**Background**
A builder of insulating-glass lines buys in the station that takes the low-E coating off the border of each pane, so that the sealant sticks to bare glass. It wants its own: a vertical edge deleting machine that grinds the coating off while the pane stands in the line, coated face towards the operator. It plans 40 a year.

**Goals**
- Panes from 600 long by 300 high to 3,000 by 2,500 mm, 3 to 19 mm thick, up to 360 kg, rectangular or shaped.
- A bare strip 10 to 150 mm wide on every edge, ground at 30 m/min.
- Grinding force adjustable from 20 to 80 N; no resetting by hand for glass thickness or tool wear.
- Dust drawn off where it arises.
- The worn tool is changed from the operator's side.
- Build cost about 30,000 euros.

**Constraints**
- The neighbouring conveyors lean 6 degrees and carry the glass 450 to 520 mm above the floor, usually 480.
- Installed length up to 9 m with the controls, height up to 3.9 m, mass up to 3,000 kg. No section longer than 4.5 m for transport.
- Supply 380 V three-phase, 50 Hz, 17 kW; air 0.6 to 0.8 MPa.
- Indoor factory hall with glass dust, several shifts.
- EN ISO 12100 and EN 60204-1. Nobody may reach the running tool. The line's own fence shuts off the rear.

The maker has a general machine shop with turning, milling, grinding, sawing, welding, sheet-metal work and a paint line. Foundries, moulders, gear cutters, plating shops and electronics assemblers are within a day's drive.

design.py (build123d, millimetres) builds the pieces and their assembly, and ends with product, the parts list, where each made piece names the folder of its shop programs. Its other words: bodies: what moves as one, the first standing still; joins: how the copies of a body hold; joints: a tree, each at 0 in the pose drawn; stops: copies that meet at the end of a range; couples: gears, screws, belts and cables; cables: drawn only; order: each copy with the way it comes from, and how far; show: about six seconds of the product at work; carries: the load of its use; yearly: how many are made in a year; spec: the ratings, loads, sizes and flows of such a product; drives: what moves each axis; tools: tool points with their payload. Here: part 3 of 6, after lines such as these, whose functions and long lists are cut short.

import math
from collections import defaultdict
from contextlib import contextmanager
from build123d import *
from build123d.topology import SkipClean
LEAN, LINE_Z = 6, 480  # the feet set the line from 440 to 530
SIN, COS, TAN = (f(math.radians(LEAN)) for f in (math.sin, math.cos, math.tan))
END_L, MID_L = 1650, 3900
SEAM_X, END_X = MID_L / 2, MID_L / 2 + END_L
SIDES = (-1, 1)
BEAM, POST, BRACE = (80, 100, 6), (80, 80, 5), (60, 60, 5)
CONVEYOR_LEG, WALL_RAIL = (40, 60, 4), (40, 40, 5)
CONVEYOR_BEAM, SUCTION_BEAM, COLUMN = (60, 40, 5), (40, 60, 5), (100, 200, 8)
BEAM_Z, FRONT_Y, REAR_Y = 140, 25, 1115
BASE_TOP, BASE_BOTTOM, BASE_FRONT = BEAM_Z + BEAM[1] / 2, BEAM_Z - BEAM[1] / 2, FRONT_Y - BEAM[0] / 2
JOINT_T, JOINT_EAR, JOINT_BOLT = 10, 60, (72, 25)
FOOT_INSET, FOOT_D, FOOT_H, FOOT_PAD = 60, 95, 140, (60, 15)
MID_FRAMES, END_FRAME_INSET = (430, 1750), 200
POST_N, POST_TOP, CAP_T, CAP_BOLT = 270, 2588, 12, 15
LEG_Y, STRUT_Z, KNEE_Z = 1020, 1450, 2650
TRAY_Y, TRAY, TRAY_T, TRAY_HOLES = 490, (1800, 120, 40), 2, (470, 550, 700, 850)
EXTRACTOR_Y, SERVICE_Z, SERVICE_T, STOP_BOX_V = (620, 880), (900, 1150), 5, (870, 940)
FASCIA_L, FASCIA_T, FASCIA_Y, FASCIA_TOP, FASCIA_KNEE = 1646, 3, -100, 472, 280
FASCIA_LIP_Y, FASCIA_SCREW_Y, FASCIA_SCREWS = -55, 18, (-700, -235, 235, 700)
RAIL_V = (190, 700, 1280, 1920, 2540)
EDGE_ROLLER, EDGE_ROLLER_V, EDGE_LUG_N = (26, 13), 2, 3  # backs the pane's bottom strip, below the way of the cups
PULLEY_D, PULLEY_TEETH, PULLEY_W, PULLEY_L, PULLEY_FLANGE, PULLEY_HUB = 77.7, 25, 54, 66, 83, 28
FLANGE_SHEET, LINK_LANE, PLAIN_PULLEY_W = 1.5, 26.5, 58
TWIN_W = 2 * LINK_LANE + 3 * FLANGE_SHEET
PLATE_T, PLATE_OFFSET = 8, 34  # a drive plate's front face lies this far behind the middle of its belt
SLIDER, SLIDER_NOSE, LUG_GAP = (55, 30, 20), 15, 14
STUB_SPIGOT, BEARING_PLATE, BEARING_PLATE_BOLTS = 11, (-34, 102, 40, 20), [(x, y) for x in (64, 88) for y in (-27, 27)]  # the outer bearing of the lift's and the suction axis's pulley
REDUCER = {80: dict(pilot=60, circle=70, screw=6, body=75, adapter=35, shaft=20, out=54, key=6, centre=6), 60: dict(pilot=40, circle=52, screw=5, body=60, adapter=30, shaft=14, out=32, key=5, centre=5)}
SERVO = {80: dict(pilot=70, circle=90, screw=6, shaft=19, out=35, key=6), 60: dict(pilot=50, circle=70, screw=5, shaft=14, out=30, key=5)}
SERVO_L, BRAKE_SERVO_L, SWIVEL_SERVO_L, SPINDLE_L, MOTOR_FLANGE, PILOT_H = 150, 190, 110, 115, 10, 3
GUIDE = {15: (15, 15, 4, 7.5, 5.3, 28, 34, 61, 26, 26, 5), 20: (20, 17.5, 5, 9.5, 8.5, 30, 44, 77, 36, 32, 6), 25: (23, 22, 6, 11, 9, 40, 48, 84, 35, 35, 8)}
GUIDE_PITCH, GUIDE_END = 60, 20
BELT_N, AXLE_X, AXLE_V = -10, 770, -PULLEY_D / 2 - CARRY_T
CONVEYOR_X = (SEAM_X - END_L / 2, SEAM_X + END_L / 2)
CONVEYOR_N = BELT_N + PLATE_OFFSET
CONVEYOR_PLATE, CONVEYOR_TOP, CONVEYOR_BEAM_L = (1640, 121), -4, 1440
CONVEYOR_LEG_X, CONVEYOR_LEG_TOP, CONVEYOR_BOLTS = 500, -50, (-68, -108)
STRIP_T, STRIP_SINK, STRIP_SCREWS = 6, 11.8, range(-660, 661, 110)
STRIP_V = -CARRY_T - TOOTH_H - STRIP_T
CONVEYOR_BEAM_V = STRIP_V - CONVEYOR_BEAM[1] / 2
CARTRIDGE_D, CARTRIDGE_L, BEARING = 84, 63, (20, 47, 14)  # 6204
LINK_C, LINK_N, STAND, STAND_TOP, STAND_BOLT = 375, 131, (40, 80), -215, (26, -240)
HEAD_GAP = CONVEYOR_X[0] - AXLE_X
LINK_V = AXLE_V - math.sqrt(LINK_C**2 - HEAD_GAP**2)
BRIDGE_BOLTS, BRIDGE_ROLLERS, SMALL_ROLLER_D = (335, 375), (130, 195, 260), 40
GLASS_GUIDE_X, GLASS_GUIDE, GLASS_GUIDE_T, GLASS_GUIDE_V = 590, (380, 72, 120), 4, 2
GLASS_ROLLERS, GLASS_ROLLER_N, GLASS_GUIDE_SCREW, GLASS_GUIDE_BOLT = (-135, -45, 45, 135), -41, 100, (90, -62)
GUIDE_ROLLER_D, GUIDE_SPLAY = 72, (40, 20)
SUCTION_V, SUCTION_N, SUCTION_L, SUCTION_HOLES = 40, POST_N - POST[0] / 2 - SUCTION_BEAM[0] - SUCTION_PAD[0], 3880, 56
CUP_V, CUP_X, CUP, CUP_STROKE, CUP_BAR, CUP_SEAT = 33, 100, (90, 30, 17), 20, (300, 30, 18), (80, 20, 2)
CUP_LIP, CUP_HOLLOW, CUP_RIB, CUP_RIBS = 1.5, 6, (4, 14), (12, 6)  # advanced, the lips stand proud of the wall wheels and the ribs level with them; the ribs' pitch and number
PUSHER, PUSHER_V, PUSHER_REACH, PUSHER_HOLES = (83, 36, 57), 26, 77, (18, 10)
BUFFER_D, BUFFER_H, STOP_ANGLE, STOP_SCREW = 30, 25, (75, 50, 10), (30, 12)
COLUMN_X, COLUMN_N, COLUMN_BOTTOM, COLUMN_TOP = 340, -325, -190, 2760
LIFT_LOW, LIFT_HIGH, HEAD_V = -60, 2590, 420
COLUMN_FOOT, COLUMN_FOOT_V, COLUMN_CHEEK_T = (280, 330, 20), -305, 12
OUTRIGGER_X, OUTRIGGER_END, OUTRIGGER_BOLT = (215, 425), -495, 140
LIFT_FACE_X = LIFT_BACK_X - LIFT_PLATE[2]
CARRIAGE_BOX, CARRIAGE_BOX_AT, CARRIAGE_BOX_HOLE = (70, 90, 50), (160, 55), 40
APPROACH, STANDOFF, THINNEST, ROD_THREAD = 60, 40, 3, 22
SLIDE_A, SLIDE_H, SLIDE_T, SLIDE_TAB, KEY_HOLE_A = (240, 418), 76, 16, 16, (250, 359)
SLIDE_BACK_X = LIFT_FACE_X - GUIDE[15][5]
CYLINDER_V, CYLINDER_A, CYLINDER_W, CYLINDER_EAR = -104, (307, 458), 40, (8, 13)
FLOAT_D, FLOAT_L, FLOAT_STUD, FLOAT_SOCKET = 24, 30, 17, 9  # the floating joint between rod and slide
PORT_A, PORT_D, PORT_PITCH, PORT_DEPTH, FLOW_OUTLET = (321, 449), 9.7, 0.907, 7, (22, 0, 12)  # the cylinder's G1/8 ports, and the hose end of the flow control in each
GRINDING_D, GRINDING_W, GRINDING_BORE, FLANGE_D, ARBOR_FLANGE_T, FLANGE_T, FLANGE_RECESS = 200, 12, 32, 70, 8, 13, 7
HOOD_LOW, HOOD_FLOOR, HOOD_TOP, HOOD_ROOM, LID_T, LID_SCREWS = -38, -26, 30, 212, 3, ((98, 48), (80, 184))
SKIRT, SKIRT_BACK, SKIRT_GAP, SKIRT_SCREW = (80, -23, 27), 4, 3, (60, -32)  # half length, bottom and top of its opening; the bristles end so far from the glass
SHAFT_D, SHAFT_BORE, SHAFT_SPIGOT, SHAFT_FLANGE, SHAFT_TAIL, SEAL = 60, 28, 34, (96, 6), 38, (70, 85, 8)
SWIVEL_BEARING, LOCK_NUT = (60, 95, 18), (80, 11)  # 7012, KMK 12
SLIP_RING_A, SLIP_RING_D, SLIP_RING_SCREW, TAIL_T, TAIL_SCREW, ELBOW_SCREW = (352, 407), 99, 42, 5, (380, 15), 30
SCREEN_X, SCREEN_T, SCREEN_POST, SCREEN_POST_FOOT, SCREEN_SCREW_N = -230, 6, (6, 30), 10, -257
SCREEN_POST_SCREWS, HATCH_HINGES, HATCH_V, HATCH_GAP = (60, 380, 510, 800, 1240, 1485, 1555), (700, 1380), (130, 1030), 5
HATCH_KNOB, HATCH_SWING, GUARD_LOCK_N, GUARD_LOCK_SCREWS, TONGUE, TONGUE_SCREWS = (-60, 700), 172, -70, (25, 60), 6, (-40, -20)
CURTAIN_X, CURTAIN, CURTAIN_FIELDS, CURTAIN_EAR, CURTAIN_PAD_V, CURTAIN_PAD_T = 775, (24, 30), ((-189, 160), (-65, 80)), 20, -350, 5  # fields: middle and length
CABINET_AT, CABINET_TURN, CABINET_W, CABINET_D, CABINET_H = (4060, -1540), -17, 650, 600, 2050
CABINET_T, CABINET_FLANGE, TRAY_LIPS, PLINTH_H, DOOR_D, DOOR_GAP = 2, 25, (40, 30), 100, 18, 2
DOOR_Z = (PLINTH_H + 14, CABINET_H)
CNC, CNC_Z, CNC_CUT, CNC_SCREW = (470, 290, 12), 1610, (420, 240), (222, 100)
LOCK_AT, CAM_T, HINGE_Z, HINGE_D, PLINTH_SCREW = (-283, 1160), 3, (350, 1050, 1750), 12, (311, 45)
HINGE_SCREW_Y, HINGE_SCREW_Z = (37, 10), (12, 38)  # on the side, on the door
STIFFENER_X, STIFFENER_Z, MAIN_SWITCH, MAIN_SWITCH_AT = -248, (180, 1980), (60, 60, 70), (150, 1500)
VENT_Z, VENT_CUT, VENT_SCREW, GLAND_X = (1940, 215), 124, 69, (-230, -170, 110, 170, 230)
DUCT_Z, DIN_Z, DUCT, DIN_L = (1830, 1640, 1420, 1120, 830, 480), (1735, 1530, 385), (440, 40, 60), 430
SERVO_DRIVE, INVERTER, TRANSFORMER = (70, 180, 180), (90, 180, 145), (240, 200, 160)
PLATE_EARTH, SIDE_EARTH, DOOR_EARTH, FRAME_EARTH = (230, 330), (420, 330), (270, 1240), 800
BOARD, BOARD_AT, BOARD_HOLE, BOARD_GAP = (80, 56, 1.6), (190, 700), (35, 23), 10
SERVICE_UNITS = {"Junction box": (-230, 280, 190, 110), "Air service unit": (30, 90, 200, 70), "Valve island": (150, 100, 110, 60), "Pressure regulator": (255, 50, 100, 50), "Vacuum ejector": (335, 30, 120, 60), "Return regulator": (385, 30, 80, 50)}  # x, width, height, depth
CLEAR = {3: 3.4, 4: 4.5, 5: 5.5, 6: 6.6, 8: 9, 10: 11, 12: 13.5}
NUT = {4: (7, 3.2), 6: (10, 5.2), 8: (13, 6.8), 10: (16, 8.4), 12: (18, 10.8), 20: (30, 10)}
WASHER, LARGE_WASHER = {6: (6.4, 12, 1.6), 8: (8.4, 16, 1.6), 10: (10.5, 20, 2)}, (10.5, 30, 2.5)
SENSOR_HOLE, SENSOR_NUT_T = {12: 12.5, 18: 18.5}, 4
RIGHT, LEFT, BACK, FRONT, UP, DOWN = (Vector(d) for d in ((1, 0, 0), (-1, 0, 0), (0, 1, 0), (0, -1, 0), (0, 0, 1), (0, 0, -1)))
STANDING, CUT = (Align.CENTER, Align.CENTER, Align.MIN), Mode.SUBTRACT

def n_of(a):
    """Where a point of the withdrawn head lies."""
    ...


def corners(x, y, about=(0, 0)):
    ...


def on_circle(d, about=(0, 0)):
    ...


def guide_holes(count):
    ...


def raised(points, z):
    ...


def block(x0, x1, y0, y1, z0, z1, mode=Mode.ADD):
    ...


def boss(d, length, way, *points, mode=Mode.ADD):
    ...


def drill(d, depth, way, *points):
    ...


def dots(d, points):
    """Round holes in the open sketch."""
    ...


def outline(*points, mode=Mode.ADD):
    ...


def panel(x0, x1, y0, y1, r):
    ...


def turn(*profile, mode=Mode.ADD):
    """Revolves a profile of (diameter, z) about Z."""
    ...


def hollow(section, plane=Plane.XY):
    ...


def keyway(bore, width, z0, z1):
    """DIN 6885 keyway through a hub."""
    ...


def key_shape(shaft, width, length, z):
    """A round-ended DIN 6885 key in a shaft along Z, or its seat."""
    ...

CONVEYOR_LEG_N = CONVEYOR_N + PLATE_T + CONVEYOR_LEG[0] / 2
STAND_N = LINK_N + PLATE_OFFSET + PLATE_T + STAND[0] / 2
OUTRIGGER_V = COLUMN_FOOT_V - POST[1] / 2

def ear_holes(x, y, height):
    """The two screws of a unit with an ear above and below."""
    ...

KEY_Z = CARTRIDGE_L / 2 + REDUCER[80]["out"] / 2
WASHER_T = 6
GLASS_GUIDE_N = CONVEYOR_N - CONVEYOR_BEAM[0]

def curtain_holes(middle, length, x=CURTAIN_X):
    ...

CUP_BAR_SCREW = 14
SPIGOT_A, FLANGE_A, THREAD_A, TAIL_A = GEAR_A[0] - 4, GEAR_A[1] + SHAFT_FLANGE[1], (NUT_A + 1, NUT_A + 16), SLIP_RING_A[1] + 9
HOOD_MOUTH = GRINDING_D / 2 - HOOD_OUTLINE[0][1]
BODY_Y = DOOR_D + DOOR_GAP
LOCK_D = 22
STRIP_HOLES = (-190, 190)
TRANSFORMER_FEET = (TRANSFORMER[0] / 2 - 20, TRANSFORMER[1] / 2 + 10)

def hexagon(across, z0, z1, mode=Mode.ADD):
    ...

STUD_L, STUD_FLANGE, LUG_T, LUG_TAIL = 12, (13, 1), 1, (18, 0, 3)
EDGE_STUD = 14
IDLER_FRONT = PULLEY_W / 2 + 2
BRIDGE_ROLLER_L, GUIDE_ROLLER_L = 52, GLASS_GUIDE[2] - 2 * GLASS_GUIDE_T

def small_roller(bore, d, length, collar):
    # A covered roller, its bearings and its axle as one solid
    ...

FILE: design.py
def make_bridge_roller():
    return small_roller(8.3, SMALL_ROLLER_D, BRIDGE_ROLLER_L, 20)


def make_guide_roller():
    with BuildPart() as roller:
        add(small_roller(0, GUIDE_ROLLER_D, GUIDE_ROLLER_L, 2))
        drill(5, 12, UP, (0, 0, 0))
        drill(5, 12, DOWN, (0, 0, GUIDE_ROLLER_L))
    return roller.part


def make_guide_rail(size, count):
    w, h, screw, head, depth = GUIDE[size][:5]
    length = (count - 1) * GUIDE_PITCH + 2 * GUIDE_END
    with BuildPart() as rail:
        extrude(rail_section(size, 0, -length / 2), length, dir=RIGHT)
        drill(CLEAR[screw], h, UP, *[(x, 0, 0) for x in guide_holes(count)])
        drill(head, depth, DOWN, *[(x, 0, h) for x in guide_holes(count)])
    return rail.part


def rail_section(size, play, x):
    w, h = GUIDE[size][0] / 2 + play, GUIDE[size][1]
    half = ((w, 0), (w, 0.35 * h), (w - 2, 0.35 * h + 2), (w - 2, 0.8 * h - 2 - play), (w, 0.8 * h - play), (w, h + play))
    with BuildSketch(Plane.YZ.offset(x)) as section:
        outline(*half, *[(-y, z) for y, z in half[::-1]])
    return section.sketch


def make_guide_block(size):
    screw, height, width, length, along, across, depth = GUIDE[size][2], *GUIDE[size][5:]
    with BuildPart() as carriage:
        block(8 - length / 2, length / 2 - 8, -width / 2, width / 2, 5, height)
        block(-length / 2, length / 2, 1 - width / 2, width / 2 - 1, 5, height - 1)
        extrude(rail_section(size, 0.03, -length / 2), length, dir=RIGHT, mode=CUT)
        drill(screw, depth, DOWN, *raised(corners(along / 2, across / 2), height))
    return carriage.part


def reducer_length(size):
    return REDUCER[size]["body"] + REDUCER[size]["adapter"]


def gear_room(size, play):
    """Diameters of the output's collar and of the planet carrier."""
    return REDUCER[size]["shaft"] + 8 + play, size * 0.6 + play


def reducer_front(size):
    r, (collar, room) = REDUCER[size], gear_room(size, 0.1)
    turn((collar, -PILOT_H), (r["pilot"] - 0.03, -PILOT_H), (r["pilot"] - 0.03, 0), (size, 0), (size, r["body"]), (room, r["body"]), (room, 16), (collar, 16))
    drill(r["screw"], 14, UP, *raised(on_circle(r["circle"]), 0))


def make_reducer(size):
    r, m, end = REDUCER[size], SERVO[size], reducer_length(size)
    with BuildPart() as case:
        reducer_front(size)
        with BuildSketch(Plane.XY.offset(r["body"])):
            RectangleRounded(size, size, 5)
        extrude(amount=r["adapter"])
        drill(gear_room(size, 0.1)[1], r["adapter"] - 12, UP, (0, 0, r["body"]))
        drill(m["shaft"] + 12, r["adapter"], UP, (0, 0, r["body"]))
        drill(m["pilot"] + 0.03, PILOT_H + 1, DOWN, (0, 0, end))
        drill(m["screw"], 14, DOWN, *raised(on_circle(m["circle"]), end))
    return case.part


CARRIER_END = 46


def make_reducer_output(size):
    r, (collar, room) = REDUCER[size], gear_room(size, 0)
    tip = -PILOT_H - r["out"]
    with BuildPart() as output:
        turn((0, tip), (r["shaft"] - 1, tip), (r["shaft"], tip + 0.5), (r["shaft"], -PILOT_H), (collar, -PILOT_H), (collar, 16.05), (room, 16.05), (room, CARRIER_END), (0, CARRIER_END))
        extrude(key_shape(r["shaft"], r["key"], r["out"] * 2 / 3, tip + r["out"] / 2), r["key"])
        drill(r["centre"], 20, UP, (0, 0, tip))
    return output.part


def make_reducer_input(size):
    """The sun gear's hub, which takes the motor's keyed shaft."""
    m, end, room = SERVO[size], reducer_length(size), gear_room(size, 0)[1]
    with BuildPart() as hub:
        turn((0, CARRIER_END + 0.1), (room, CARRIER_END + 0.1), (room, end - 12.05), (m["shaft"] + 10, end - 12.05), (m["shaft"] + 10, end - 5), (m["shaft"], end - 5), (m["shaft"], end - m["out"] - 1), (0, end - m["out"] - 1))
        keyway(m["shaft"], m["key"], end - m["out"] - 1, end)
    return hub.part


ROTOR_END, PLUG = 72, (16, 16)


def rotor_profile(size, play):
    journal, core = SERVO[size]["shaft"] + 6 + 2 * play, size / 2 + 2 * play
    return (journal, -PILOT_H), (journal, 15 - play), (core, 15 - play), (core, ROTOR_END + play), (0, ROTOR_END + play)


def motor_plugs(size, length):
    """Where the power and the encoder cable leave a motor."""
    return (0, size / 2 + PLUG[1], length - 42), (0, size / 2 + PLUG[1], length - 14)


def make_motor(size, length, plugs=2):
    m = SERVO[size]
    notch = m["circle"] / math.sqrt(8) - 6
    with BuildPart() as case:
        with BuildSketch():
            RectangleRounded(size, size, 5)
            dots(CLEAR[m["screw"]], on_circle(m["circle"]))
        extrude(amount=MOTOR_FLANGE)
        for w, h in ((size, 2 * notch), (2 * notch, size)):
            block(-w / 2, w / 2, -h / 2, h / 2, MOTOR_FLANGE, length - 28)
        boss(size - 16, 28, UP, (0, 0, length - 28))
        boss(m["pilot"] - 0.03, PILOT_H, DOWN, (0, 0, 0))
        boss(PLUG[0], PLUG[1] + 12, FRONT, *motor_plugs(size, length)[:plugs])
        turn((0, -PILOT_H), *rotor_profile(size, 0.05), mode=CUT)
    return case.part


def make_rotor(size):
    m = SERVO[size]
    with BuildPart() as rotor:
        turn((0, -m["out"]), (m["shaft"] - 1, -m["out"]), (m["shaft"], 0.5 - m["out"]), (m["shaft"], -PILOT_H), *rotor_profile(size, 0))
        extrude(key_shape(m["shaft"], m["key"], m["out"] - 10, -m["out"] / 2 - 1.5), m["key"])
    return rotor.part


def make_spindle_rotor():
    m = SERVO[80]
    with BuildPart() as rotor:
        add(make_rotor(80))
        drill(6, 20, UP, (0, 0, -m["out"]))
    return rotor.part


GEARMOTOR_D, GEARMOTOR_L, TERMINAL_BOX, ENCODER = 130, 300, (80, 40, 160), (58, 36)


def make_gearmotor():
    start = REDUCER[80]["body"]
    with BuildPart() as case:
        reducer_front(80)
        drill(gear_room(80, 0.1)[1], start - CARRIER_END - 0.05, UP, (0, 0, CARRIER_END + 0.05))
        boss(gear_room(80, 0.1)[1], start - CARRIER_END - 0.05, UP, (0, 0, CARRIER_END + 0.05))
        turn((0, start), (105, start), (105, start + 25), (GEARMOTOR_D - 20, start + 30), (GEARMOTOR_D - 20, GEARMOTOR_L - 70), (GEARMOTOR_D, GEARMOTOR_L - 70), (GEARMOTOR_D, GEARMOTOR_L - 15), (GEARMOTOR_D - 30, GEARMOTOR_L), (0, GEARMOTOR_L))
        with BuildSketch(Plane.XY.offset(start + 35)):
            with PolarLocations(GEARMOTOR_D / 2 - 7, 20):
                Rectangle(12, 3)
        extrude(amount=GEARMOTOR_L - 105 - start)
        w, h, z = TERMINAL_BOX
        block(-w / 2, w / 2, 40, GEARMOTOR_D / 2 + h - 10, z - w / 2, z + w / 2)
        boss(*ENCODER, UP, (0, 0, GEARMOTOR_L))
    return case.part


PUSHER_ROD_X, PUSHER_PLATE_T = 31, 10


def make_cup_cylinder():
    w, h, length = PUSHER
    with BuildPart() as body:
        Box(w, h, length, align=STANDING)
        drill(10.1, length - 4, DOWN, *[(x, 0, length) for x in (-PUSHER_ROD_X, PUSHER_ROD_X)])
        turn((0, 14), (20.1, 14), (20.1, 22 + CUP_STROKE), (10.1, 22 + CUP_STROKE), (10.1, length), (0, length), mode=CUT)
        drill(5, 10, UP, *raised(corners(*PUSHER_HOLES), 0))
    return body.part


def make_cup_piston():
    w, front = PUSHER[0], PUSHER_REACH - PUSHER_PLATE_T
    with BuildPart() as piston:
        block(-w / 2, w / 2, -15, 15, front, PUSHER_REACH)
        boss(10, front - 6, DOWN, *[(x, 0, front) for x in (-PUSHER_ROD_X, PUSHER_ROD_X)])
        turn((0, 14), (20, 14), (20, 22), (10, 22), (10, front), (0, front))
        drill(5, PUSHER_PLATE_T, DOWN, *[(s * CUP_BAR_SCREW, 0, PUSHER_REACH) for s in SIDES])
    return piston.part


def make_suction_cup():
    """The vacuum draws the pane on to its ribs."""
    (length, width, height), back = CUP, CUP_SEAT[2] + 1
    with BuildPart() as cup:
        with BuildSketch():
            SlotOverall(CUP_SEAT[0] - 0.2, CUP_SEAT[1] - 0.2)
        extrude(amount=back)
        for inset, z0, mode in ((0, back, Mode.ADD), (2, height - CUP_HOLLOW, CUT)):
            for z, less in ((z0, 8), (height, 0)):
                with BuildSketch(Plane.XY.offset(z)):
                    SlotOverall(length - less - 2 * inset, width - less - 2 * inset)
            loft(mode=mode)
        with BuildSketch(Plane.XY.offset(height - CUP_HOLLOW)):
            with GridLocations(CUP_RIBS[0], 1, CUP_RIBS[1], 1):
                Rectangle(*CUP_RIB)
        extrude(amount=CUP_HOLLOW - CUP_LIP)
        drill(10, 9, UP, (0, 0, 0))
        drill(4, height, UP, (0, 0, 0))
    return cup.part


FITTING_L = CUP_BAR[2] - CUP_SEAT[2] + 7


def make_hose_fitting():
    with BuildPart() as fitting:
        turn((4, -FITTING_L), (10, -FITTING_L), (10, 0), (12, 0), (12, 16), (4, 16))
        hexagon(14, 0, 5)
        drill(4, 5, UP, (0, 0, 0))
    return fitting.part


def make_buffer():
    with BuildPart() as buffer:
        turn((0, -10), (8, -10), (8, 0), (BUFFER_D, 0), (BUFFER_D, BUFFER_H - 4), (BUFFER_D - 6, BUFFER_H), (0, BUFFER_H))
    return buffer.part


SENSOR = {12: (BUFFER_H - 8, 32, 17), 18: (30, 30, 24)}  # reach in front, length behind, nut; a buffer gives 6 at most


def make_sensor(d):
    front, back, _ = SENSOR[d]
    with BuildPart() as sensor:
        turn((0, -back - 8), (8, -back - 8), (8, -back), (d, -back), (d, front - 1), (d - 2, front), (0, front))
    return sensor.part

CYLINDER_AXIS = LIFT_FACE_X - SLIDE_BACK_X + SLIDE_T / 2
FLOAT_A = SLIDE_A[0] + SLIDE_TAB
PISTON_A, ROD_TIP, EAR_T = (CYLINDER_A[1] - 45, CYLINDER_A[1] - 30), FLOAT_A + FLOAT_L - FLOAT_SOCKET + 1, 8
PORTS = [(a, 0, CYLINDER_AXIS + CYLINDER_W / 2) for a in PORT_A]


def make_approach_cylinder():
    (a0, a1), w = CYLINDER_A, CYLINDER_W / 2
    with BuildPart() as body:
        block(a0, a1, -w, w, 0, CYLINDER_AXIS + w)
        block(a0 - 15, a1 + 15, -w, w, 0, EAR_T)
        drill(32.1, PISTON_A[1] - PISTON_A[0] + APPROACH, LEFT, (PISTON_A[1], 0, CYLINDER_AXIS))
        drill(12.1, PISTON_A[0] - a0, RIGHT, (a0, 0, CYLINDER_AXIS))
        drill(CLEAR[5], EAR_T, UP, *[(a, s * CYLINDER_EAR[1], 0) for a in (a0 - CYLINDER_EAR[0], a1 + CYLINDER_EAR[0]) for s in SIDES])
        drill(PORT_D, PORT_DEPTH, DOWN, *PORTS)
    return body.part


def make_approach_piston():
    with BuildPart() as piston:
        for d, a in ((10, ROD_TIP), (12, ROD_TIP + ROD_THREAD), (32, PISTON_A[0])):
            boss(d, PISTON_A[1] - a, RIGHT, (a, 0, CYLINDER_AXIS))
    return piston.part


def make_floating_joint():
    # Its socket shifts 0.5 and tilts 5 degrees in its case, so that the slide puts no side load on the rod; drawn as one solid
    with BuildPart() as coupling:
        boss(10, FLOAT_STUD, DOWN, (0, 0, 0))
        hexagon(17, 0, FLOAT_L)
        boss(FLOAT_D, FLOAT_L - 13, UP, (0, 0, 5))
        drill(10, FLOAT_SOCKET, DOWN, (0, 0, FLOAT_L))
    return coupling.part


def make_flow_control():
    """Throttles the air that leaves a port; its elbow turns freely on its stem."""
    with BuildPart() as valve:
        turn((0, 1 - PORT_DEPTH), (PORT_D, 1 - PORT_DEPTH), (PORT_D, 0), (14, 0), (14, 20), (8, 20), (8, 30), (0, 30))
        hexagon(12, 20, 24)
        boss(12, FLOW_OUTLET[0], LEFT, FLOW_OUTLET)
    return valve.part


def make_lock_nut():
    d, t = LOCK_NUT
    with BuildPart() as nut:
        turn((SHAFT_D, 0), (d - 8, 0), (d, 3), (d, t), (SHAFT_D, t))
        with PolarLocations(d / 2, 4, start_angle=45):
            Box(6, 7, 2 * t, mode=CUT)
    return nut.part


COLLAR_D, COLLAR_A = 58, (THREAD_A[1] + SLIP_RING_A[0]) / 2


def slip_ring_rotor_profile(play):
    (a0, a1), d = SLIP_RING_A, COLLAR_D + 2 * play
    return (d, a0), (d, a0 + 10 - play), (d + 12, a0 + 10 - play), (d + 12, a1 - 10 + play), (d, a1 - 10 + play), (d, a1 - 1 + play)


def make_slip_ring():
    a0, a1 = SLIP_RING_A
    with BuildPart() as stator:
        turn(*slip_ring_rotor_profile(0.05), (SHAFT_TAIL + 3, a1 - 0.95), (SHAFT_TAIL + 3, a1), (SLIP_RING_D, a1), (SLIP_RING_D, a0))
        drill(4, 9, DOWN, *[(s * SLIP_RING_SCREW, 0, a1) for s in SIDES])
    return stator.part


def make_slip_ring_rotor():
    with BuildPart() as rotor:
        turn((SHAFT_TAIL, THREAD_A[1]), (COLLAR_D, THREAD_A[1]), *slip_ring_rotor_profile(0), (SHAFT_TAIL, SLIP_RING_A[1] - 1))
        drill(4, COLLAR_D, RIGHT, (-COLLAR_D / 2, 0, COLLAR_A))
    return rotor.part


ELBOW, HOSE_D = (46, 40, 4), 32  # outside, from its flange to the bend, flange


def make_dust_elbow():
    d, reach, flange = ELBOW
    with BuildPart() as elbow:
        with BuildSketch():
            SlotOverall(2 * ELBOW_SCREW + 16, d, rotation=90)
            dots(CLEAR[4], [(0, s * ELBOW_SCREW) for s in SIDES])
        extrude(amount=flange)
        boss(d - 2, reach + 22, UP, (0, 0, 0))
        boss(HOSE_D + 4, 36, RIGHT, (0, 0, reach))
        drill(SHAFT_BORE, reach + 14, UP, (0, 0, 0))
        drill(SHAFT_BORE - 2, 36, RIGHT, (0, 0, reach))
        drill(SHAFT_TAIL + 1.5, 7, UP, (0, 0, 0))
    return elbow.part


def make_brush_skirt():
    # The bristles as a thin wall
    (half, low, high), y = SKIRT, HOOD_MOUTH
    with BuildPart() as skirt:
        block(-half - 6, half + 6, y, y + SKIRT_BACK, HOOD_LOW, HOOD_TOP + LID_T)
        block(-half - 3, half + 3, y, GRINDING_D / 2 - SKIRT_GAP, low - 3, high + 3)
        block(-half, half, y, GRINDING_D / 2, low, high, CUT)
        drill(CLEAR[4], SKIRT_BACK, BACK, *[(s * SKIRT_SCREW[0], y, SKIRT_SCREW[1]) for s in SIDES])
    return skirt.part


def make_tube_plug():
    w, h, wall = BEAM
    with BuildPart() as plug:
        with BuildSketch():
            RectangleRounded(w, h, 2 * wall)
        extrude(amount=4)
        extrude(hollow((w - 2 * wall, h - 2 * wall, wall / 2)), -15)
    return plug.part


EXTRACTOR, EXTRACTOR_PORT = (360, 360, 760), 300


def make_dust_extractor():
    (w, d, h), half = EXTRACTOR, MID_FRAMES[0] / 2
    with BuildPart() as extractor:
        block(-half - 25, half + 25, -d / 2, d / 2, 0, 4)
        with BuildSketch(Plane.XY.offset(4)):
            RectangleRounded(w, d, 20)
        extrude(amount=h - 200)
        turn((0, h - 196), (260, h - 196), (260, h - 130), (150, h - 120), (150, h - 10), (130, h), (0, h))
        block(-110, 110, d / 2, d / 2 + 6, 40, 220)
        boss(HOSE_D + 12, 30, FRONT, (0, -d / 2, EXTRACTOR_PORT))
        drill(CLEAR[6], 4, UP, *raised(corners(half, (EXTRACTOR_Y[1] - EXTRACTOR_Y[0]) / 2), 0))
    return extractor.part


UNIT_EAR_T = 3


def eared_box(w, h, depth, screw=5):
    """A case with an ear above and below."""
    with BuildSketch() as shape:
        RectangleRounded(w, h, 3)
    extrude(shape.sketch, depth)
    block(-12, 12, -h / 2 - 15, h / 2 + 15, 0, UNIT_EAR_T)
    drill(CLEAR[screw], UNIT_EAR_T, UP, *raised(ear_holes(0, 0, h), 0))


def make_service_unit(name):
    _, w, h, depth = SERVICE_UNITS[name]
    with BuildPart() as unit:
        eared_box(w, h, depth - 12)
        if name == "Air service unit":
            boss(50, 12, UP, (0, 45, depth - 12))
            for s in SIDES:
                block(s * 30 - 16, s * 30 + 16, -h / 2, -10, 30, depth, CUT)
        elif name == "Valve island":
            for i in range(4):
                block(-42 + 22 * i, -24 + 22 * i, -h / 2 + 8, h / 2 - 8, depth - 12, depth)
        else:
            block(5 - w / 2, w / 2 - 5, 5 - h / 2, h / 2 - 5, depth - 12, depth)
    return unit.part


def make_carriage_box():
    with BuildPart() as box:
        eared_box(*CARRIAGE_BOX)
    return box.part


def make_curtain(length):
    w, h = CURTAIN
    with BuildPart() as curtain:
        Box(w, length, h, align=STANDING)
        block(-CURTAIN_EAR - 7, 0, 10 - length / 2, length / 2 - 10, 0, UNIT_EAR_T)
        drill(CLEAR[5], UNIT_EAR_T, UP, *raised(curtain_holes(0, length, 0), 0))
    return curtain.part


GUARD_LOCK_H = 35


def make_guard_lock():
    with BuildPart() as lock:
        with BuildSketch():
            panel(-20, 20, TONGUE_SCREWS[0] - 10, GUARD_LOCK_SCREWS[1] + 15, 3)
        extrude(amount=GUARD_LOCK_H)
        block(-20, 20, TONGUE_SCREWS[0] - 10, HATCH_GAP, 0, SCREEN_T + TONGUE, CUT)
        drill(5, 10, UP, *[(0, y, 0) for y in GUARD_LOCK_SCREWS])
    return lock.part


def make_lock_tongue():
    with BuildPart() as tongue:
        with BuildSketch(Plane.XY.offset(SCREEN_T)):
            panel(-20, 20, TONGUE_SCREWS[0] - 10, TONGUE_SCREWS[1] + 10, 3)
            dots(4, [(0, y) for y in TONGUE_SCREWS])
        extrude(amount=TONGUE)
    return tongue.part


def make_hatch_knob():
    with BuildPart() as knob:
        turn((6, 0), (18, 0), (18, 14), (40, 20), (40, 28), (36, 30), (0, 30), (0, 14), (6, 14))
    return knob.part


STOP_BOX_H = STOP_BOX_V[1] - STOP_BOX_V[0] - 16


def make_stop_box():
    with BuildPart() as box:
        eared_box(60, STOP_BOX_H, 55)
        drill(22, 22, DOWN, (0, 0, 55))
    return box.part


def make_push_button():
    with BuildPart() as button:
        turn((0, -20), (22, -20), (22, 0), (30, 0), (30, 9), (23, 9), (23, 13), (0, 14))
    return button.part


def make_stop_button():
    with BuildPart() as button:
        turn((0, -20), (22, -20), (22, 0), (32, 0), (32, 16), (44, 18), (44, 28), (34, 33), (0, 35))
    return button.part


def make_contact_block():
    with BuildPart() as contacts:
        block(-15, 15, -20, 20, 0, 45)
        drill(22, 20, UP, (0, 0, 0))
    return contacts.part


def make_main_switch():
    with BuildPart() as switch:
        Box(*MAIN_SWITCH, align=STANDING)
        drill(22, 20, UP, (0, 0, 0))
    return switch.part


def make_switch_handle():
    with BuildPart() as handle:
        turn((0, -20), (22, -20), (22, 0), (64, 0), (64, 6), (48, 6), (48, 16), (0, 16))
        block(-7, 7, -24, 24, 6, 32)
    return handle.part


CNC_FRONT, CNC_SCREEN, PANE_ROOM = (-215, 215, -85, 120), (-172, 66, -66, 112), 1.5


def make_cnc_case():
    w, h, t = CNC
    with BuildPart() as case:
        with BuildSketch():
            RectangleRounded(w, h, 6)
        extrude(amount=t)
        block(2 - CNC_CUT[0] / 2, CNC_CUT[0] / 2 - 2, 2 - CNC_CUT[1] / 2, CNC_CUT[1] / 2 - 2, -55, 0)
        drill(4, 9, UP, *raised(corners(*CNC_SCREW), 0))
        boss(14, 3, UP, (160, -112, t))
        for i in range(8):
            block(-168 + 29 * i, -146 + 29 * i, -118, -104, t, t + 2)
    return case.part


CNC_KEYS = [(x, 102 - 27 * j) for x in (-196, 92) for j in range(7)] + [(128 + 22 * i, y) for i in range(4) for y in (96, 74, 52, 14, -8, -30, -62)]


def make_cnc_front():
    t = CNC[2]
    with BuildPart() as front:
        block(*CNC_FRONT, t + 1, t + 3)
        block(*CNC_SCREEN, t, t + 3, CUT)
        with Locations(*raised(CNC_KEYS, t)):
            Box(16, 16, 3, align=STANDING, mode=CUT)
    return front.part


def make_cnc_key_mat():
    t = CNC[2]
    with BuildPart() as mat:
        block(*CNC_FRONT, t, t + 1)
        block(*CNC_SCREEN, t, t + 1, CUT)
        with Locations(*raised(CNC_KEYS, t)):
            Box(15, 15, 5, align=STANDING)
    return mat.part


def make_cnc_screen():
    with BuildPart() as screen:
        block(*(edge - s * PANE_ROOM for edge, s in zip(CNC_SCREEN, 2 * SIDES)), CNC[2], CNC[2] + 2)
    return screen.part


CAM_Y = BODY_Y + CABINET_T


def make_lock_body():
    with BuildPart() as body:
        with BuildSketch():
            panel(-15, 15, -145, 40, 8)
        extrude(amount=7)
        boss(LOCK_D, CAM_Y - 0.1, DOWN, (0, 0, 0))
        drill(12.1, 40, DOWN, (0, 0, 7))
    return body.part


def make_lock_handle():
    with BuildPart() as handle:
        with BuildSketch(Plane.XY.offset(7.1)):
            panel(-11, 11, -135, 14, 8)
        extrude(amount=16)
        boss(14, 1.5, UP, (0, 0, 23.1))
        block(-1, 1, -4, 4, 18, 25, CUT)
        boss(12, CAM_Y + 7.1, DOWN, (0, 0, 7.1))
        block(-4, 4, -4, 4, -CAM_Y - 2.8, -CAM_Y)
        drill(5, 12, UP, (0, 0, -CAM_Y - 2.8))
    return handle.part


HINGE_AT, HINGE_H, LEAF_T = (HINGE_D / 2 + 1, DOOR_D + 1), 50, 3


def make_hinge_foot():
    with BuildPart() as foot:
        boss(HINGE_D, HINGE_H, DOWN, (*HINGE_AT, 0))
        boss(6, HINGE_H - 10, UP, (*HINGE_AT, 0))
        block(0, LEAF_T, HINGE_AT[1] + 2, HINGE_SCREW_Y[0] + 8, -HINGE_H, 0)
        drill(CLEAR[4], LEAF_T, RIGHT, *[(0, HINGE_SCREW_Y[0], -z) for z in HINGE_SCREW_Z])
    return foot.part


def make_hinge_leaf():
    with BuildPart() as leaf:
        boss(HINGE_D, HINGE_H, UP, (*HINGE_AT, 0))
        block(0, LEAF_T, 4, HINGE_AT[1] - 2, 0, HINGE_H)
        drill(6.1, HINGE_H - 9, UP, (*HINGE_AT, 0))
        drill(CLEAR[4], LEAF_T, RIGHT, *[(0, HINGE_SCREW_Y[1], z) for z in HINGE_SCREW_Z])
        drill(8, HINGE_D, RIGHT, *[(LEAF_T, HINGE_SCREW_Y[1], z) for z in HINGE_SCREW_Z])
    return leaf.part


def make_door_seal():
    # Drawn as the shut door squeezes it, from 25 to 18
    w, (z0, z1) = CABINET_W / 2 - 7, DOOR_Z
    with BuildPart() as seal:
        block(-w, w, CABINET_T, BODY_Y, z0 + 7, z1 - 7)
        block(12 - w, w - 12, CABINET_T, BODY_Y, z0 + 19, z1 - 19, CUT)
    return seal.part


def vent(depth):
    with BuildPart() as part:
        with BuildSketch():
            RectangleRounded(2 * VENT_SCREW + 14, 2 * VENT_SCREW + 14, 6)
            dots(CLEAR[4], corners(VENT_SCREW, VENT_SCREW))
        extrude(amount=6)
        block(-60, 60, -60, 60, -depth, 0)
        with GridLocations(1, 14, 1, 8):
            Box(108, 8, 2 * depth + 20, mode=CUT)
    return part.part


TRUNK_D = 16


def make_cable_gland():
    with BuildPart() as gland:
        turn((0, -10), (25, -10), (25, 0), (30, 0), (30, 22), (24, 28), (0, 28))
        hexagon(32, 0, 6)
        drill(TRUNK_D, 38, UP, (0, 0, -10))
    return gland.part


DIN_H = 7.5


def make_din_rail():
    """EN 60715 top hat, 35 x 7.5."""
    half = ((13.5, 0), (13.5, DIN_H - 1), (17.5, DIN_H - 1), (17.5, DIN_H), (12.5, DIN_H), (12.5, 1))
    with BuildPart() as rail:
        with BuildSketch(Plane.YZ):
            outline(*half, *[(-y, z) for y, z in half[::-1]])
        extrude(amount=DIN_L / 2, both=True)
        drill(CLEAR[4], 1, UP, *[(x, 0, 0) for x in STRIP_HOLES])
    return rail.part


# Width, height and depth; the rail each sits on and its places there
DIN_UNITS = {"Breaker": ((54, 85, 72), 0, (-125, -69, -13, 43)), "Contactor": ((45, 85, 95), 0, (110, 160)),
             "Power supply": ((60, 125, 115), 1, (-180,)), "Motion controller": ((150, 100, 85), 1, (-60,)), "Input module": ((60, 100, 85), 1, (50, 112)), "Safety relay": ((23, 100, 115), 1, (175,)),
             "Terminal strip": ((380, 56, 62), 2, (0,))}


def make_din_unit(name):
    w, h, depth = DIN_UNITS[name][0]
    with BuildPart() as unit:
        block(-w / 2, w / 2, -h / 2, h / 2, DIN_H - 4, depth - 18)
        block(-w / 2, w / 2, -h / 4, h / 4, depth - 18, depth - 6)
        block(4 - w / 2, w / 2 - 4, -4, 4, depth - 6, depth)
        block(-w / 2, w / 2, -17.5, 17.5, DIN_H - 1, DIN_H, CUT)
        block(-w / 2, w / 2, -16.9, 16.9, 0, DIN_H, CUT)
    return unit.part


def make_wire_duct():
    length, w, h = DUCT
    with BuildPart() as duct:
        Box(length, w, h, align=STANDING)
        block(-length / 2, length / 2, 2 - w / 2, w / 2 - 2, 2, h, CUT)
        with Locations((0, 0, 14)):
            with GridLocations(25, 1, 17, 1):
                Box(12, w, h, align=STANDING, mode=CUT)
        drill(CLEAR[4], 2, UP, *[(x, 0, 0) for x in STRIP_HOLES])
    return duct.part


def finned_drive(w, h, depth):
    with BuildPart() as drive:
        eared_box(w, h, depth, 4)
        with Locations((0, 0, 8)):
            with GridLocations(9, 1, int(w // 9) - 1, 1):
                Box(5, h, 40, align=STANDING, mode=CUT)
        block(8 - w / 2, w / 2 - 8, h / 2 - 50, h / 2 - 12, depth, depth + 3)
    return drive.part


def make_transformer():
    w, h, depth = TRANSFORMER
    with BuildPart() as transformer:
        block(-w / 2, w / 2, -h / 2 - 20, h / 2 + 20, 0, 6)
        drill(CLEAR[6], 6, UP, *raised(corners(*TRANSFORMER_FEET), 0))
        block(-w / 2, w / 2, -h / 2, h / 2, 40, depth - 40)
        for i in (-1, 0, 1):
            block(80 * i - 36, 80 * i + 36, 40 - h / 2, h / 2 - 40, 6, depth)
    return transformer.part


def make_board_pillar():
    with BuildPart() as pillar:
        hexagon(5.5, 0, BOARD_GAP)
        boss(3, 6, DOWN, (0, 0, 0))
        drill(3, 7, DOWN, (0, 0, BOARD_GAP))
    return pillar.part


# ---------------------------------------------------------------- where each copy goes, in the order of assembly

FLOOR, WALL = Location(), Pos(0, 0, LINE_Z) * Rot(-LEAN, 0, 0)
HEAD = WALL * Pos(0, n_of(0), HEAD_V)
CABINET = Pos(*CABINET_AT, 0) * Rot(0, 0, CABINET_TURN)
PLACES, BODIES, JOINS, ORDER, FASTENERS = defaultdict(list), defaultdict(list, frame=[]), [], [], {}
BENCHES = [ORDER]


def at(frame, point, up=UP, along=None):
    """A place in a frame: the piece's Z points up, its X along."""
    return frame * Location(Plane(point, x_dir=along or (BACK if abs(up.X) > 0.9 else RIGHT), z_dir=up))


def facing(frame, x, n, t, hand=1):
    """A plate whose front lies at n; the other hand is turned over."""
    return at(frame, (x, n + t, 0), FRONT) if hand > 0 else at(frame, (x, n, 0), BACK, LEFT)


def way(frame, direction):
    return tuple(round(c, 5) for c in (frame * Location(direction)).position - frame.position)


def spot(frame, point):
    return tuple(round(c, 3) for c in (frame * Location(Vector(point))).position)


def copies(piece, *places, body="frame"):
    names = [f"{piece}-{len(PLACES[piece]) + i + 1}" for i in range(len(places))]
    PLACES[piece] += places
    if body != "frame":
        BODIES[body] += names
    return names


def step(names, frame, direction, travel):
    BENCHES[-1].append({"put": names, "from": way(frame, direction), "travel": travel})


def fit(piece, *places, come=UP, travel=60, body="frame", **joins):
    """Puts copies in one step; come is the way they come from, in the first one's own coordinates."""
    names = copies(piece, *places, body=body)
    step(names, places[0], come, travel)
    JOINS.extend([name, other, kind] for kind, others in joins.items() for other in others for name in names)
    return names


def unit(place, come, travel, *parts):
    """The parts of a bought unit, each as (piece, body), in one step."""
    names = [copies(piece, place, body=body)[0] for piece, body in parts]
    step(names, place, come, travel)
    return names


def by_way(*moves):
    """The last step goes by these moves, from its place outward."""
    BENCHES[-1][-1] = {"put": BENCHES[-1][-1]["put"], "path": [tuple(move) for move in moves]}


def laid(piece, place):
    # Open belts are threaded in. A carrying belt goes over the flanges with its idler run in; a link belt goes round the loose motor's pulley, then sideways on to its flangeless one
    name = copies(piece, place)
    BENCHES[-1].append({"put": name, "in_place": "threaded"})
    return name[0]


SCREW_KINDS = {"Cap screw": "ISO4762", "Button screw": "ISO7380", "Countersunk screw": "ISO10642", "Hex bolt": "ISO4017", "Set screw": "ISO4026"}


def screws(d, length, frame, points, up=UP, kind="Cap screw", body="frame", washer=False):
    if washer:
        FASTENERS[piece := f"Washer M{d}"] = f"ISO7089 M{d}"
        fit(piece, *[at(frame, p, up) for p in points], travel=5, body=body)
        points = [Vector(p) + up * WASHER[d][2] for p in points]
    FASTENERS[piece := f"{kind} M{d}x{length}"] = f"{SCREW_KINDS[kind]} M{d}x{length}"
    return fit(piece, *[at(frame, p, up) for p in points], travel=length + 2, body=body)


def buttons(d, length, frame, points, up=UP, body="frame"):
    return screws(d, length, frame, points, up, "Button screw", body)


def nuts(d, frame, points, up=UP, travel=25, body="frame"):
    FASTENERS[piece := f"Nut M{d}"] = f"ISO{4035 if d == 20 else 4032} M{d}"
    return fit(piece, *[at(frame, p, up) for p in points], travel=travel, body=body)


def clinch(d, sheet, frame, points, up=UP, body="frame"):
    FASTENERS[piece := f"Clinch nut M{d}"] = f"CLINCH M{d}"
    fit(piece, *[at(frame, p, up) for p in points], travel=3, body=body, press=sheet)


def earth_point(place, on, body="frame"):
    """A welded stud, kept bare of paint, with a ring terminal whose lead leaves along X."""
    fit("Earth stud", place, travel=10, body=body, weld=on)
    fit("Earth lug", seat := place * Pos(0, 0, STUD_FLANGE[1]), travel=STUD_L + 2, body=body)
    nuts(6, seat, [(0, 0, LUG_T)], travel=STUD_L + 2, body=body)


@contextmanager
def bench(name, frame=FLOOR, direction=UP, travel=100, path=None):
    """What is put inside is built aside, and then goes in as one."""
    BENCHES.append([])
    yield
    steps = BENCHES.pop()
    BENCHES[-1].append({"group": name, "steps": steps})
    BENCHES[-1].append({"put": [f"@{name}"], **({"path": [way(frame, move) for move in path]} if path else {"from": way(frame, direction), "travel": travel})})


def leg_place(x):
    return at(FLOOR, (x, LEG_Y, BASE_TOP), Vector(0, -SIN, COS), Vector(0, COS, SIN))


def rear_frame(x):
    """A leaning post and its brace, MIG welded."""
    cross = fit("Cross member", at(FLOOR, (x, 0, BEAM_Z), BACK, LEFT), come=BACK, travel=120)
    post = fit("Post", at(WALL, (x, POST_N, 0), UP, BACK), weld=cross)
    for piece, heights in (("Post sleeve", RAIL_V), ("Beam sleeve", [SUCTION_V])):
        fit(piece, *[at(WALL, (x, POST_N + POST[0] / 2, v), FRONT) for v in heights], travel=POST[0] + 2, weld=post)
    fit("Post cap", at(WALL, (x, POST_N, POST_TOP)), weld=post)
    leg = fit("Rear leg", leg_place(x), weld=cross)
    if x == MID_FRAMES[0]:
        earth_point(at(leg_place(x), (BRACE[0] / 2, 0, FRAME_EARTH), RIGHT, BACK), leg)
    for piece, z in (("Strut", STRUT_Z), ("Knee", KNEE_Z)):
        fit(piece, at(FLOOR, (x, 0, z), BACK, UP), come=BACK, travel=80, weld=post + leg)
    return cross


def base_module(middle, length, beam, frames, conveyors, feet):
    beams = fit(beam, *[at(FLOOR, (middle, y, BEAM_Z), RIGHT, BACK) for y in (FRONT_Y, REAR_Y)], come=BACK)
    crosses = [rear_frame(x)[0] for x in frames]
    for name, y, inward in zip(beams, (FRONT_Y, REAR_Y), (BACK, FRONT)):
        for s in SIDES:
            fit("Joint plate", at(FLOOR, (middle + s * (length / 2 - JOINT_T), y, BEAM_Z), RIGHT * s, inward), travel=20, weld=[name])
        fit("Foot pad", *[at(FLOOR, (x, y, BASE_BOTTOM), DOWN) for x in feet], travel=20, weld=[name])
    for x in (c + s * CONVEYOR_LEG_X for c in conveyors for s in SIDES):
        leg = fit("Conveyor leg", at(WALL, (x, CONVEYOR_LEG_N, 0), UP, BACK), weld=beams[:1])
        fit("Leg sleeve", *[at(WALL, (x, CONVEYOR_LEG_N + CONVEYOR_LEG[0] / 2, v), FRONT) for v in CONVEYOR_BOLTS], travel=CONVEYOR_LEG[0] + 2, weld=leg)
    if not middle:
        crosses += fit("Cross member", at(FLOOR, (0, 0, BEAM_Z), BACK, LEFT), come=BACK, travel=120)
        fit("Drive stand", at(WALL, (0, STAND_N, 0), UP, BACK), weld=crosses[-1:])
        for x in OUTRIGGER_X:
            arm = fit("Outrigger", at(WALL, (x, 0, OUTRIGGER_V), BACK, UP), come=DOWN, weld=beams[:1])
            fit("Post sleeve", *[at(WALL, (x, COLUMN_N + s * OUTRIGGER_BOLT, COLUMN_FOOT_V - POST[0])) for s in SIDES], travel=POST[0] + 2, weld=arm)
            fit("Post cap", at(WALL, (x, OUTRIGGER_END, OUTRIGGER_V), FRONT), weld=arm)
    JOINS.extend([cross, name, "weld"] for cross in crosses for name in beams)
    for x in feet:
        for y in (FRONT_Y, REAR_Y):
            with bench(f"foot {len(PLACES['Levelling foot']) + 1}", FLOOR, DOWN, 115):
                fit("Levelling foot", at(FLOOR, (x, y, 0)))
                nuts(20, FLOOR, [(x, y, BASE_BOTTOM - FOOT_PAD[1] - NUT[20][1])], travel=125)


END_FRAMES = (SEAM_X + END_FRAME_INSET, END_X - END_FRAME_INSET)
FRAMES = sorted(s * x for s in SIDES for x in MID_FRAMES + END_FRAMES)


def base():
    base_module(0, MID_L, "Centre beam", FRAMES[2:6], [s * CONVEYOR_X[0] for s in SIDES], (FOOT_INSET - SEAM_X, 0, SEAM_X - FOOT_INSET))
    for s, name in zip(SIDES, ("infeed", "outfeed")):
        with bench(f"{name} base", FLOOR, RIGHT * s):
            base_module(s * CONVEYOR_X[1], END_L, "End beam", [s * x for x in END_FRAMES], [s * CONVEYOR_X[1]], (s * (SEAM_X + FOOT_INSET), s * (END_X - FOOT_INSET)))
        holes = [(y, BEAM_Z + j * JOINT_BOLT[1]) for y in (FRONT_Y + JOINT_BOLT[0], REAR_Y - JOINT_BOLT[0]) for j in SIDES]
        screws(12, 35, FLOOR, [(s * (SEAM_X + JOINT_T), y, z) for y, z in holes], RIGHT * s, "Hex bolt")
        nuts(12, FLOOR, [(s * (SEAM_X - JOINT_T), y, z) for y, z in holes], LEFT * s)
    for i in range(4):
        fit("Cable tray", at(FLOOR, ((i - 1.5) * TRAY[0], TRAY_Y, BASE_TOP)))
        buttons(6, 10, FLOOR, [(x, TRAY_Y, BASE_TOP + TRAY_T) for x in FRAMES[2 * i : 2 * i + 2]])
    for x in (s * c for s in SIDES for c in CONVEYOR_X):
        with bench(f"fascia {len(PLACES['Fascia']) + 1}", FLOOR, FRONT):
            fascia = fit("Fascia", at(FLOOR, (x, 0, 0)))
            for s in SIDES:
                fit("Fascia cheek", at(FLOOR, (x + s * (FASCIA_L / 2 - 4) - FASCIA_T / 2, 0, 0), RIGHT, BACK), come=UP * s, travel=20, weld=fascia)
        buttons(6, 10, FLOOR, [(x + s, FASCIA_SCREW_Y, BASE_TOP + FASCIA_T) for s in FASCIA_SCREWS])


JOINTS, COUPLES, DRIVES, SUNK = [], [], [], 0.05


def joint(name, kind, on, place, axis=UP, **more):
    JOINTS.append({"name": name, "type": kind, "on": on, "moves": name, "at": spot(place, (0, 0, 0)), "axis": way(place, axis), **more})


def keyed_pulley(place, body, piece="Pulley"):
    """The place is the shaft's collar; a screw draws the hub against it."""
    pulley = fit(piece, place * Pos(0, 0, -PULLEY_L), come=DOWN, body=body)
    fit("End washer", place * Pos(0, 0, -PULLEY_L - WASHER_T), come=DOWN, travel=10, body=body)
    screws(6, 30, place, [(0, 0, -PULLEY_L - WASHER_T)], DOWN, body=body)
    return pulley[0]


def outer_bearing(name, end, spacer, length):
    """The place is the free end of a pulley, with X toward the bolts, which are so long."""
    t = BEARING_PLATE[3]
    plate = end * Pos(0, 0, -WASHER_T - t)
    with bench(f"{name} outer bearing", end, DOWN, 40):
        stub = fit("Stub shaft", end, body=name)
        inner, _ = unit(plate * Pos(0, 0, t - BEARING[2]), DOWN, 20, ("Bearing 6204 inner", name), ("Bearing 6204 outer", "frame"))
        JOINS.append([stub[0], inner, "press"])
    screws(6, 45, end, [(0, 0, -WASHER_T - BEARING[2])], DOWN, body=name)
    fit(spacer, *[plate * Pos(x, y, t) for x, y in BEARING_PLATE_BOLTS], come=DOWN, travel=20)
    fit("Bearing plate", plate, come=DOWN, travel=20)
    screws(10, length, plate, raised(BEARING_PLATE_BOLTS, 0), DOWN)


def face_screws(face, size, t, body="frame"):
    screws(REDUCER[size]["screw"], 20, face, raised(on_circle(REDUCER[size]["circle"]), -t), DOWN, body=body)


def geared_servo(name, motor, face, size, t, on, out, ratio, plugs):
    """A planetary reducer behind a plate t thick, and its servo, whose plugs are turned by so many degrees."""
    rotor, end = f"{name} rotor", face * Pos(0, 0, reducer_length(size)) * Rot(0, 0, plugs)
    _, output, sun = unit(face, UP, 70, (f"Reducer {size}", on), (f"Reducer {size} output", out), (f"Reducer {size} input", rotor))
    face_screws(face, size, t, on)
    parts = copies(motor, end, body=on) + copies(f"{motor} rotor", end * Rot(0, 0, -plugs), body=rotor)
    step(parts, end, UP, 40)
    screws(SERVO[size]["screw"], 20, end, raised(on_circle(SERVO[size]["circle"]), MOTOR_FLANGE), body=on)
    joint(rotor, "hinge", on, face)
    COUPLES.append({"follows": rotor, "drive": out, "ratio": ratio, "between": [sun, output], "unit": True})
    return parts


def idler(name, place, plate, pulled=False):
    """The place is the middle of the belt, with X the way that tightens it."""
    back = place * Pos(0, 0, PLATE_OFFSET + PLATE_T)
    lug = -SLIDER_NOSE - LUG_GAP
    if not pulled:
        fit("Tension lug", back * Pos(lug, 0, 0), travel=25, weld=plate)
    return lambda: idler_parts(name, place, back, lug, pulled)


def idler_parts(name, place, back, lug, pulled):
    fit("Tension slider", back, come=UP, travel=25)
    _, wheel = unit(place, BACK if pulled else DOWN, 120 if pulled else 70, ("Idler hub", "frame"), ("Idler", name))
    screws(12, 90, place, [(0, 0, -IDLER_FRONT)], DOWN)
    if not pulled:
        nuts(8, back, [(lug - SLIDER[2], 0, SLIDER[2] / 2)], LEFT, 10)
        screws(8, 50, back, [(-SLIDER_NOSE - 50, 0, SLIDER[2] / 2)], LEFT)
    joint(name, "hinge", "frame", place)
    return wheel


def guide_bracket(x):
    frame = WALL * Pos(x, 0, 0)
    with bench(f"guide bracket {len(PLACES['Guide bracket']) + 1}", WALL, FRONT, 60):
        bracket = fit("Guide bracket", frame)
        fit("Hard clinch nut", *[at(frame, (s * GLASS_GUIDE_BOLT[0], GLASS_GUIDE_BOLT[1], GLASS_GUIDE_V - GLASS_GUIDE_T), DOWN) for s in SIDES], travel=3, press=bracket)
    screws(5, 10, frame, [(s * GLASS_GUIDE_SCREW, GLASS_GUIDE_N - GLASS_GUIDE_T, CONVEYOR_BEAM_V) for s in SIDES], FRONT)


def glass_guide(x):
    frame, height = WALL * Pos(x, 0, GLASS_GUIDE_V), GLASS_GUIDE[2]
    with bench(f"glass guide {len(PLACES['Glass guide']) + 1}", WALL, FRONT):
        fit("Glass guide", frame)
        fit("Guide roller", *[frame * Pos(r, GLASS_ROLLER_N, GLASS_GUIDE_T) for r in GLASS_ROLLERS], come=BACK)
        buttons(5, 12, frame, [(r, GLASS_ROLLER_N, height) for r in GLASS_ROLLERS])
        screws(5, 12, frame, [(r, GLASS_ROLLER_N, SUNK) for r in GLASS_ROLLERS], DOWN, "Countersunk screw")
    screws(6, 16, frame, [(s * GLASS_GUIDE_BOLT[0], GLASS_GUIDE_BOLT[1], GLASS_GUIDE_T) for s in SIDES], washer=True)


def bridge_screws(side):
    screws(8, 16, WALL, [(side * x, CONVEYOR_N + 2 * PLATE_T, CONVEYOR_BOLTS[1]) for x in BRIDGE_BOLTS], BACK)


def bridge():
    back, rollers = CONVEYOR_N + PLATE_T, [(s * x, -SMALL_ROLLER_D / 2) for s in SIDES for x in BRIDGE_ROLLERS]
    with bench("bridge", WALL, DOWN, 140):
        plate = fit("Bridge plate", facing(WALL, 0, back, PLATE_T))
        fit("Edge lug", at(WALL, (0, back, CONVEYOR_TOP), UP, FRONT), come=RIGHT, travel=20, weld=plate)
        fit("Edge roller", at(WALL, (0, EDGE_ROLLER[0] / 2, CONVEYOR_TOP)), travel=EDGE_STUD + 2)
    bridge_screws(-1)
    fit("Bridge roller", *[at(WALL, (x, back, v), FRONT) for x, v in rollers])
    screws(8, 60, WALL, [(x, back - BRIDGE_ROLLER_L, v) for x, v in rollers], FRONT)

def conveyor(name, x, hand):
    """Built on a bench and set in from above. Its drive end is on the side of hand."""
    face, rear = at(WALL, (x + hand * AXLE_X, CONVEYOR_N + PLATE_T, AXLE_V), BACK), None
    with bench(f"{name} conveyor", WALL, UP, 300):
        plate = fit("Conveyor plate", facing(WALL, x, CONVEYOR_N, PLATE_T, hand))
        fit("Conveyor beam", at(WALL, (x, CONVEYOR_N - CONVEYOR_BEAM[0] / 2, CONVEYOR_BEAM_V), RIGHT, BACK), come=LEFT, weld=plate)
        tail = idler(f"{name} idler", at(WALL, (x - hand * AXLE_X, BELT_N, AXLE_V), BACK, LEFT * hand), plate)
        fit("Wear strip", strip := at(WALL, (x, BELT_N, STRIP_V)), travel=20)
        screws(5, 12, strip, [(s, 0, STRIP_T - SUNK) for s in STRIP_SCREWS], kind="Countersunk screw")
        wheel, collar = tail(), face * Pos(0, 0, -PILOT_H)
        if abs(x) > SEAM_X:
            motor = unit(face, UP, 70, ("Gearmotor", "frame"), ("Gearmotor output", name))
            # With a pane on it, it follows the centre belts and the cups in closed loop, and holds them to its own 580 mm/s
            DRIVES.append({"joint": name, "by": motor, "rated": 24, "peak": 36, "speed": 840})
        else:
            with bench(f"{name} cartridge", face, UP, 70):
                cartridge = fit("Cartridge", face)
                shaft = fit("Drive shaft", middle := collar * Pos(0, 0, CARTRIDGE_L / 2), travel=160, body=name)
                for place, come in ((collar, DOWN), (collar * Pos(0, 0, CARTRIDGE_L - BEARING[2]), UP)):
                    inner, outer = unit(place, come, 75, ("Bearing 6204 inner", name), ("Bearing 6204 outer", "frame"))
                    JOINS.extend(([inner, shaft[0], "press"], [outer, cartridge[0], "press"]))
                fit("Key", *[middle * Pos(0, 0, s * KEY_Z) for s in SIDES], come=RIGHT, travel=10, body=name)
            rear = keyed_pulley(at(collar, (0, 0, CARTRIDGE_L), DOWN), name, "Link pulley")
        face_screws(face, 80, PLATE_T)
        pulley = keyed_pulley(collar, name)
        carrying = laid("Carrying belt", at(WALL, (x - AXLE_X, BELT_N, AXLE_V), FRONT))
        if rear:
            guide_bracket(math.copysign(GLASS_GUIDE_X, x))
        if rear and x < 0:
            bridge()
    screws(8, 50, WALL, [(x + s * CONVEYOR_LEG_X, CONVEYOR_LEG_N + CONVEYOR_LEG[0] / 2, v) for s in SIDES for v in CONVEYOR_BOLTS], BACK, washer=True)
    joint(name, "hinge", "frame", face)
    COUPLES.append({"follows": f"{name} idler", "drive": name, "between": [wheel, pulley], "belt": carrying})
    return rear


def conveyors():
    for s, name in zip(SIDES, ("infeed", "outfeed")):
        conveyor(name, s * CONVEYOR_X[1], s)
    rears = [conveyor(name, s * CONVEYOR_X[0], -s) for s, name in zip(SIDES, ("left belt", "right belt"))]
    bridge_screws(1)
    face = at(WALL, (0, LINK_N + PLATE_OFFSET + PLATE_T, LINK_V), BACK)
    with bench("conveyor drive", WALL, UP, 250):
        fit("Motor plate", facing(WALL, 0, LINK_N + PLATE_OFFSET, PLATE_T))
        motor = geared_servo("conveyor", "Servo", face, 80, PLATE_T, "frame", "conveyor", 20, -90)
        pulley = keyed_pulley(face * Pos(0, 0, -PILOT_H), "conveyor", "Twin pulley")
    for s, name, rear in zip(SIDES, ("left belt", "right belt"), rears):
        lane = LINK_N + (PULLEY_W - TWIN_W + s * (LINK_LANE + FLANGE_SHEET)) / 2
        link = laid("Link belt", at(WALL, (0, lane, LINK_V), FRONT, Vector(s * HEAD_GAP, 0, AXLE_V - LINK_V)))
        COUPLES.append({"follows": name, "drive": "conveyor", "between": [rear, pulley], "belt": link})
    bolts = [(s * STAND_BOLT[0], STAND_BOLT[1]) for s in SIDES]
    front = at(WALL, (0, LINK_N + PLATE_OFFSET, 0), FRONT)
    fit("Large washer", *[front * Pos(x, v, 0) for x, v in bolts], travel=5)
    screws(10, 25, front, raised(bolts, LARGE_WASHER[2]))
    joint("conveyor", "hinge", "frame", face)
    DRIVES.append({"joint": "conveyor", "by": motor, "rated": 60, "peak": 150, "speed": 900})


MM_A_DEGREE = 10 * PULLEY_TEETH / 360


def guide(size, count, length, place, blocks, on, moves):
    """A rail, its screws, and blocks slid on from its end."""
    _, h, screw, _, depth = GUIDE[size][:5]
    fit(f"Rail {size}", place, travel=30, body=on)
    screws(screw, length, place, [(x, 0, h - depth) for x in guide_holes(count)], body=on)
    for x in sorted(blocks):
        fit(f"Block {size}", place * Pos(x, 0, 0), come=RIGHT, travel=count * GUIDE_PITCH / 2 - x + 45, body=moves)


def sensor(piece, d, place, t, body="frame", sunk=0):
    """A threaded sensor between two nuts, in a plate t thick whose front face is the place."""
    nut = "Switch nut" if d == 12 else "Sensor nut"
    with bench(f"{piece.lower()} {len(PLACES[piece]) + 1}", place, DOWN, SENSOR[d][0] - sunk + t + 2):
        fit(piece, place * Pos(0, 0, -sunk), body=body)
        fit(nut, place * Pos(0, 0, -t - SENSOR_NUT_T), come=DOWN, travel=45, body=body)
    fit(nut, place, travel=SENSOR[d][0] - sunk + 2, body=body)


def end_stop(buffer, switch, t):
    """A buffer, and a limit switch that stops the drive 42 before the buffer is met, in a plate t thick."""
    name = fit("Buffer", buffer, travel=12)
    sensor("Proximity switch", 12, switch, t)
    return name[0]


STOPS = []
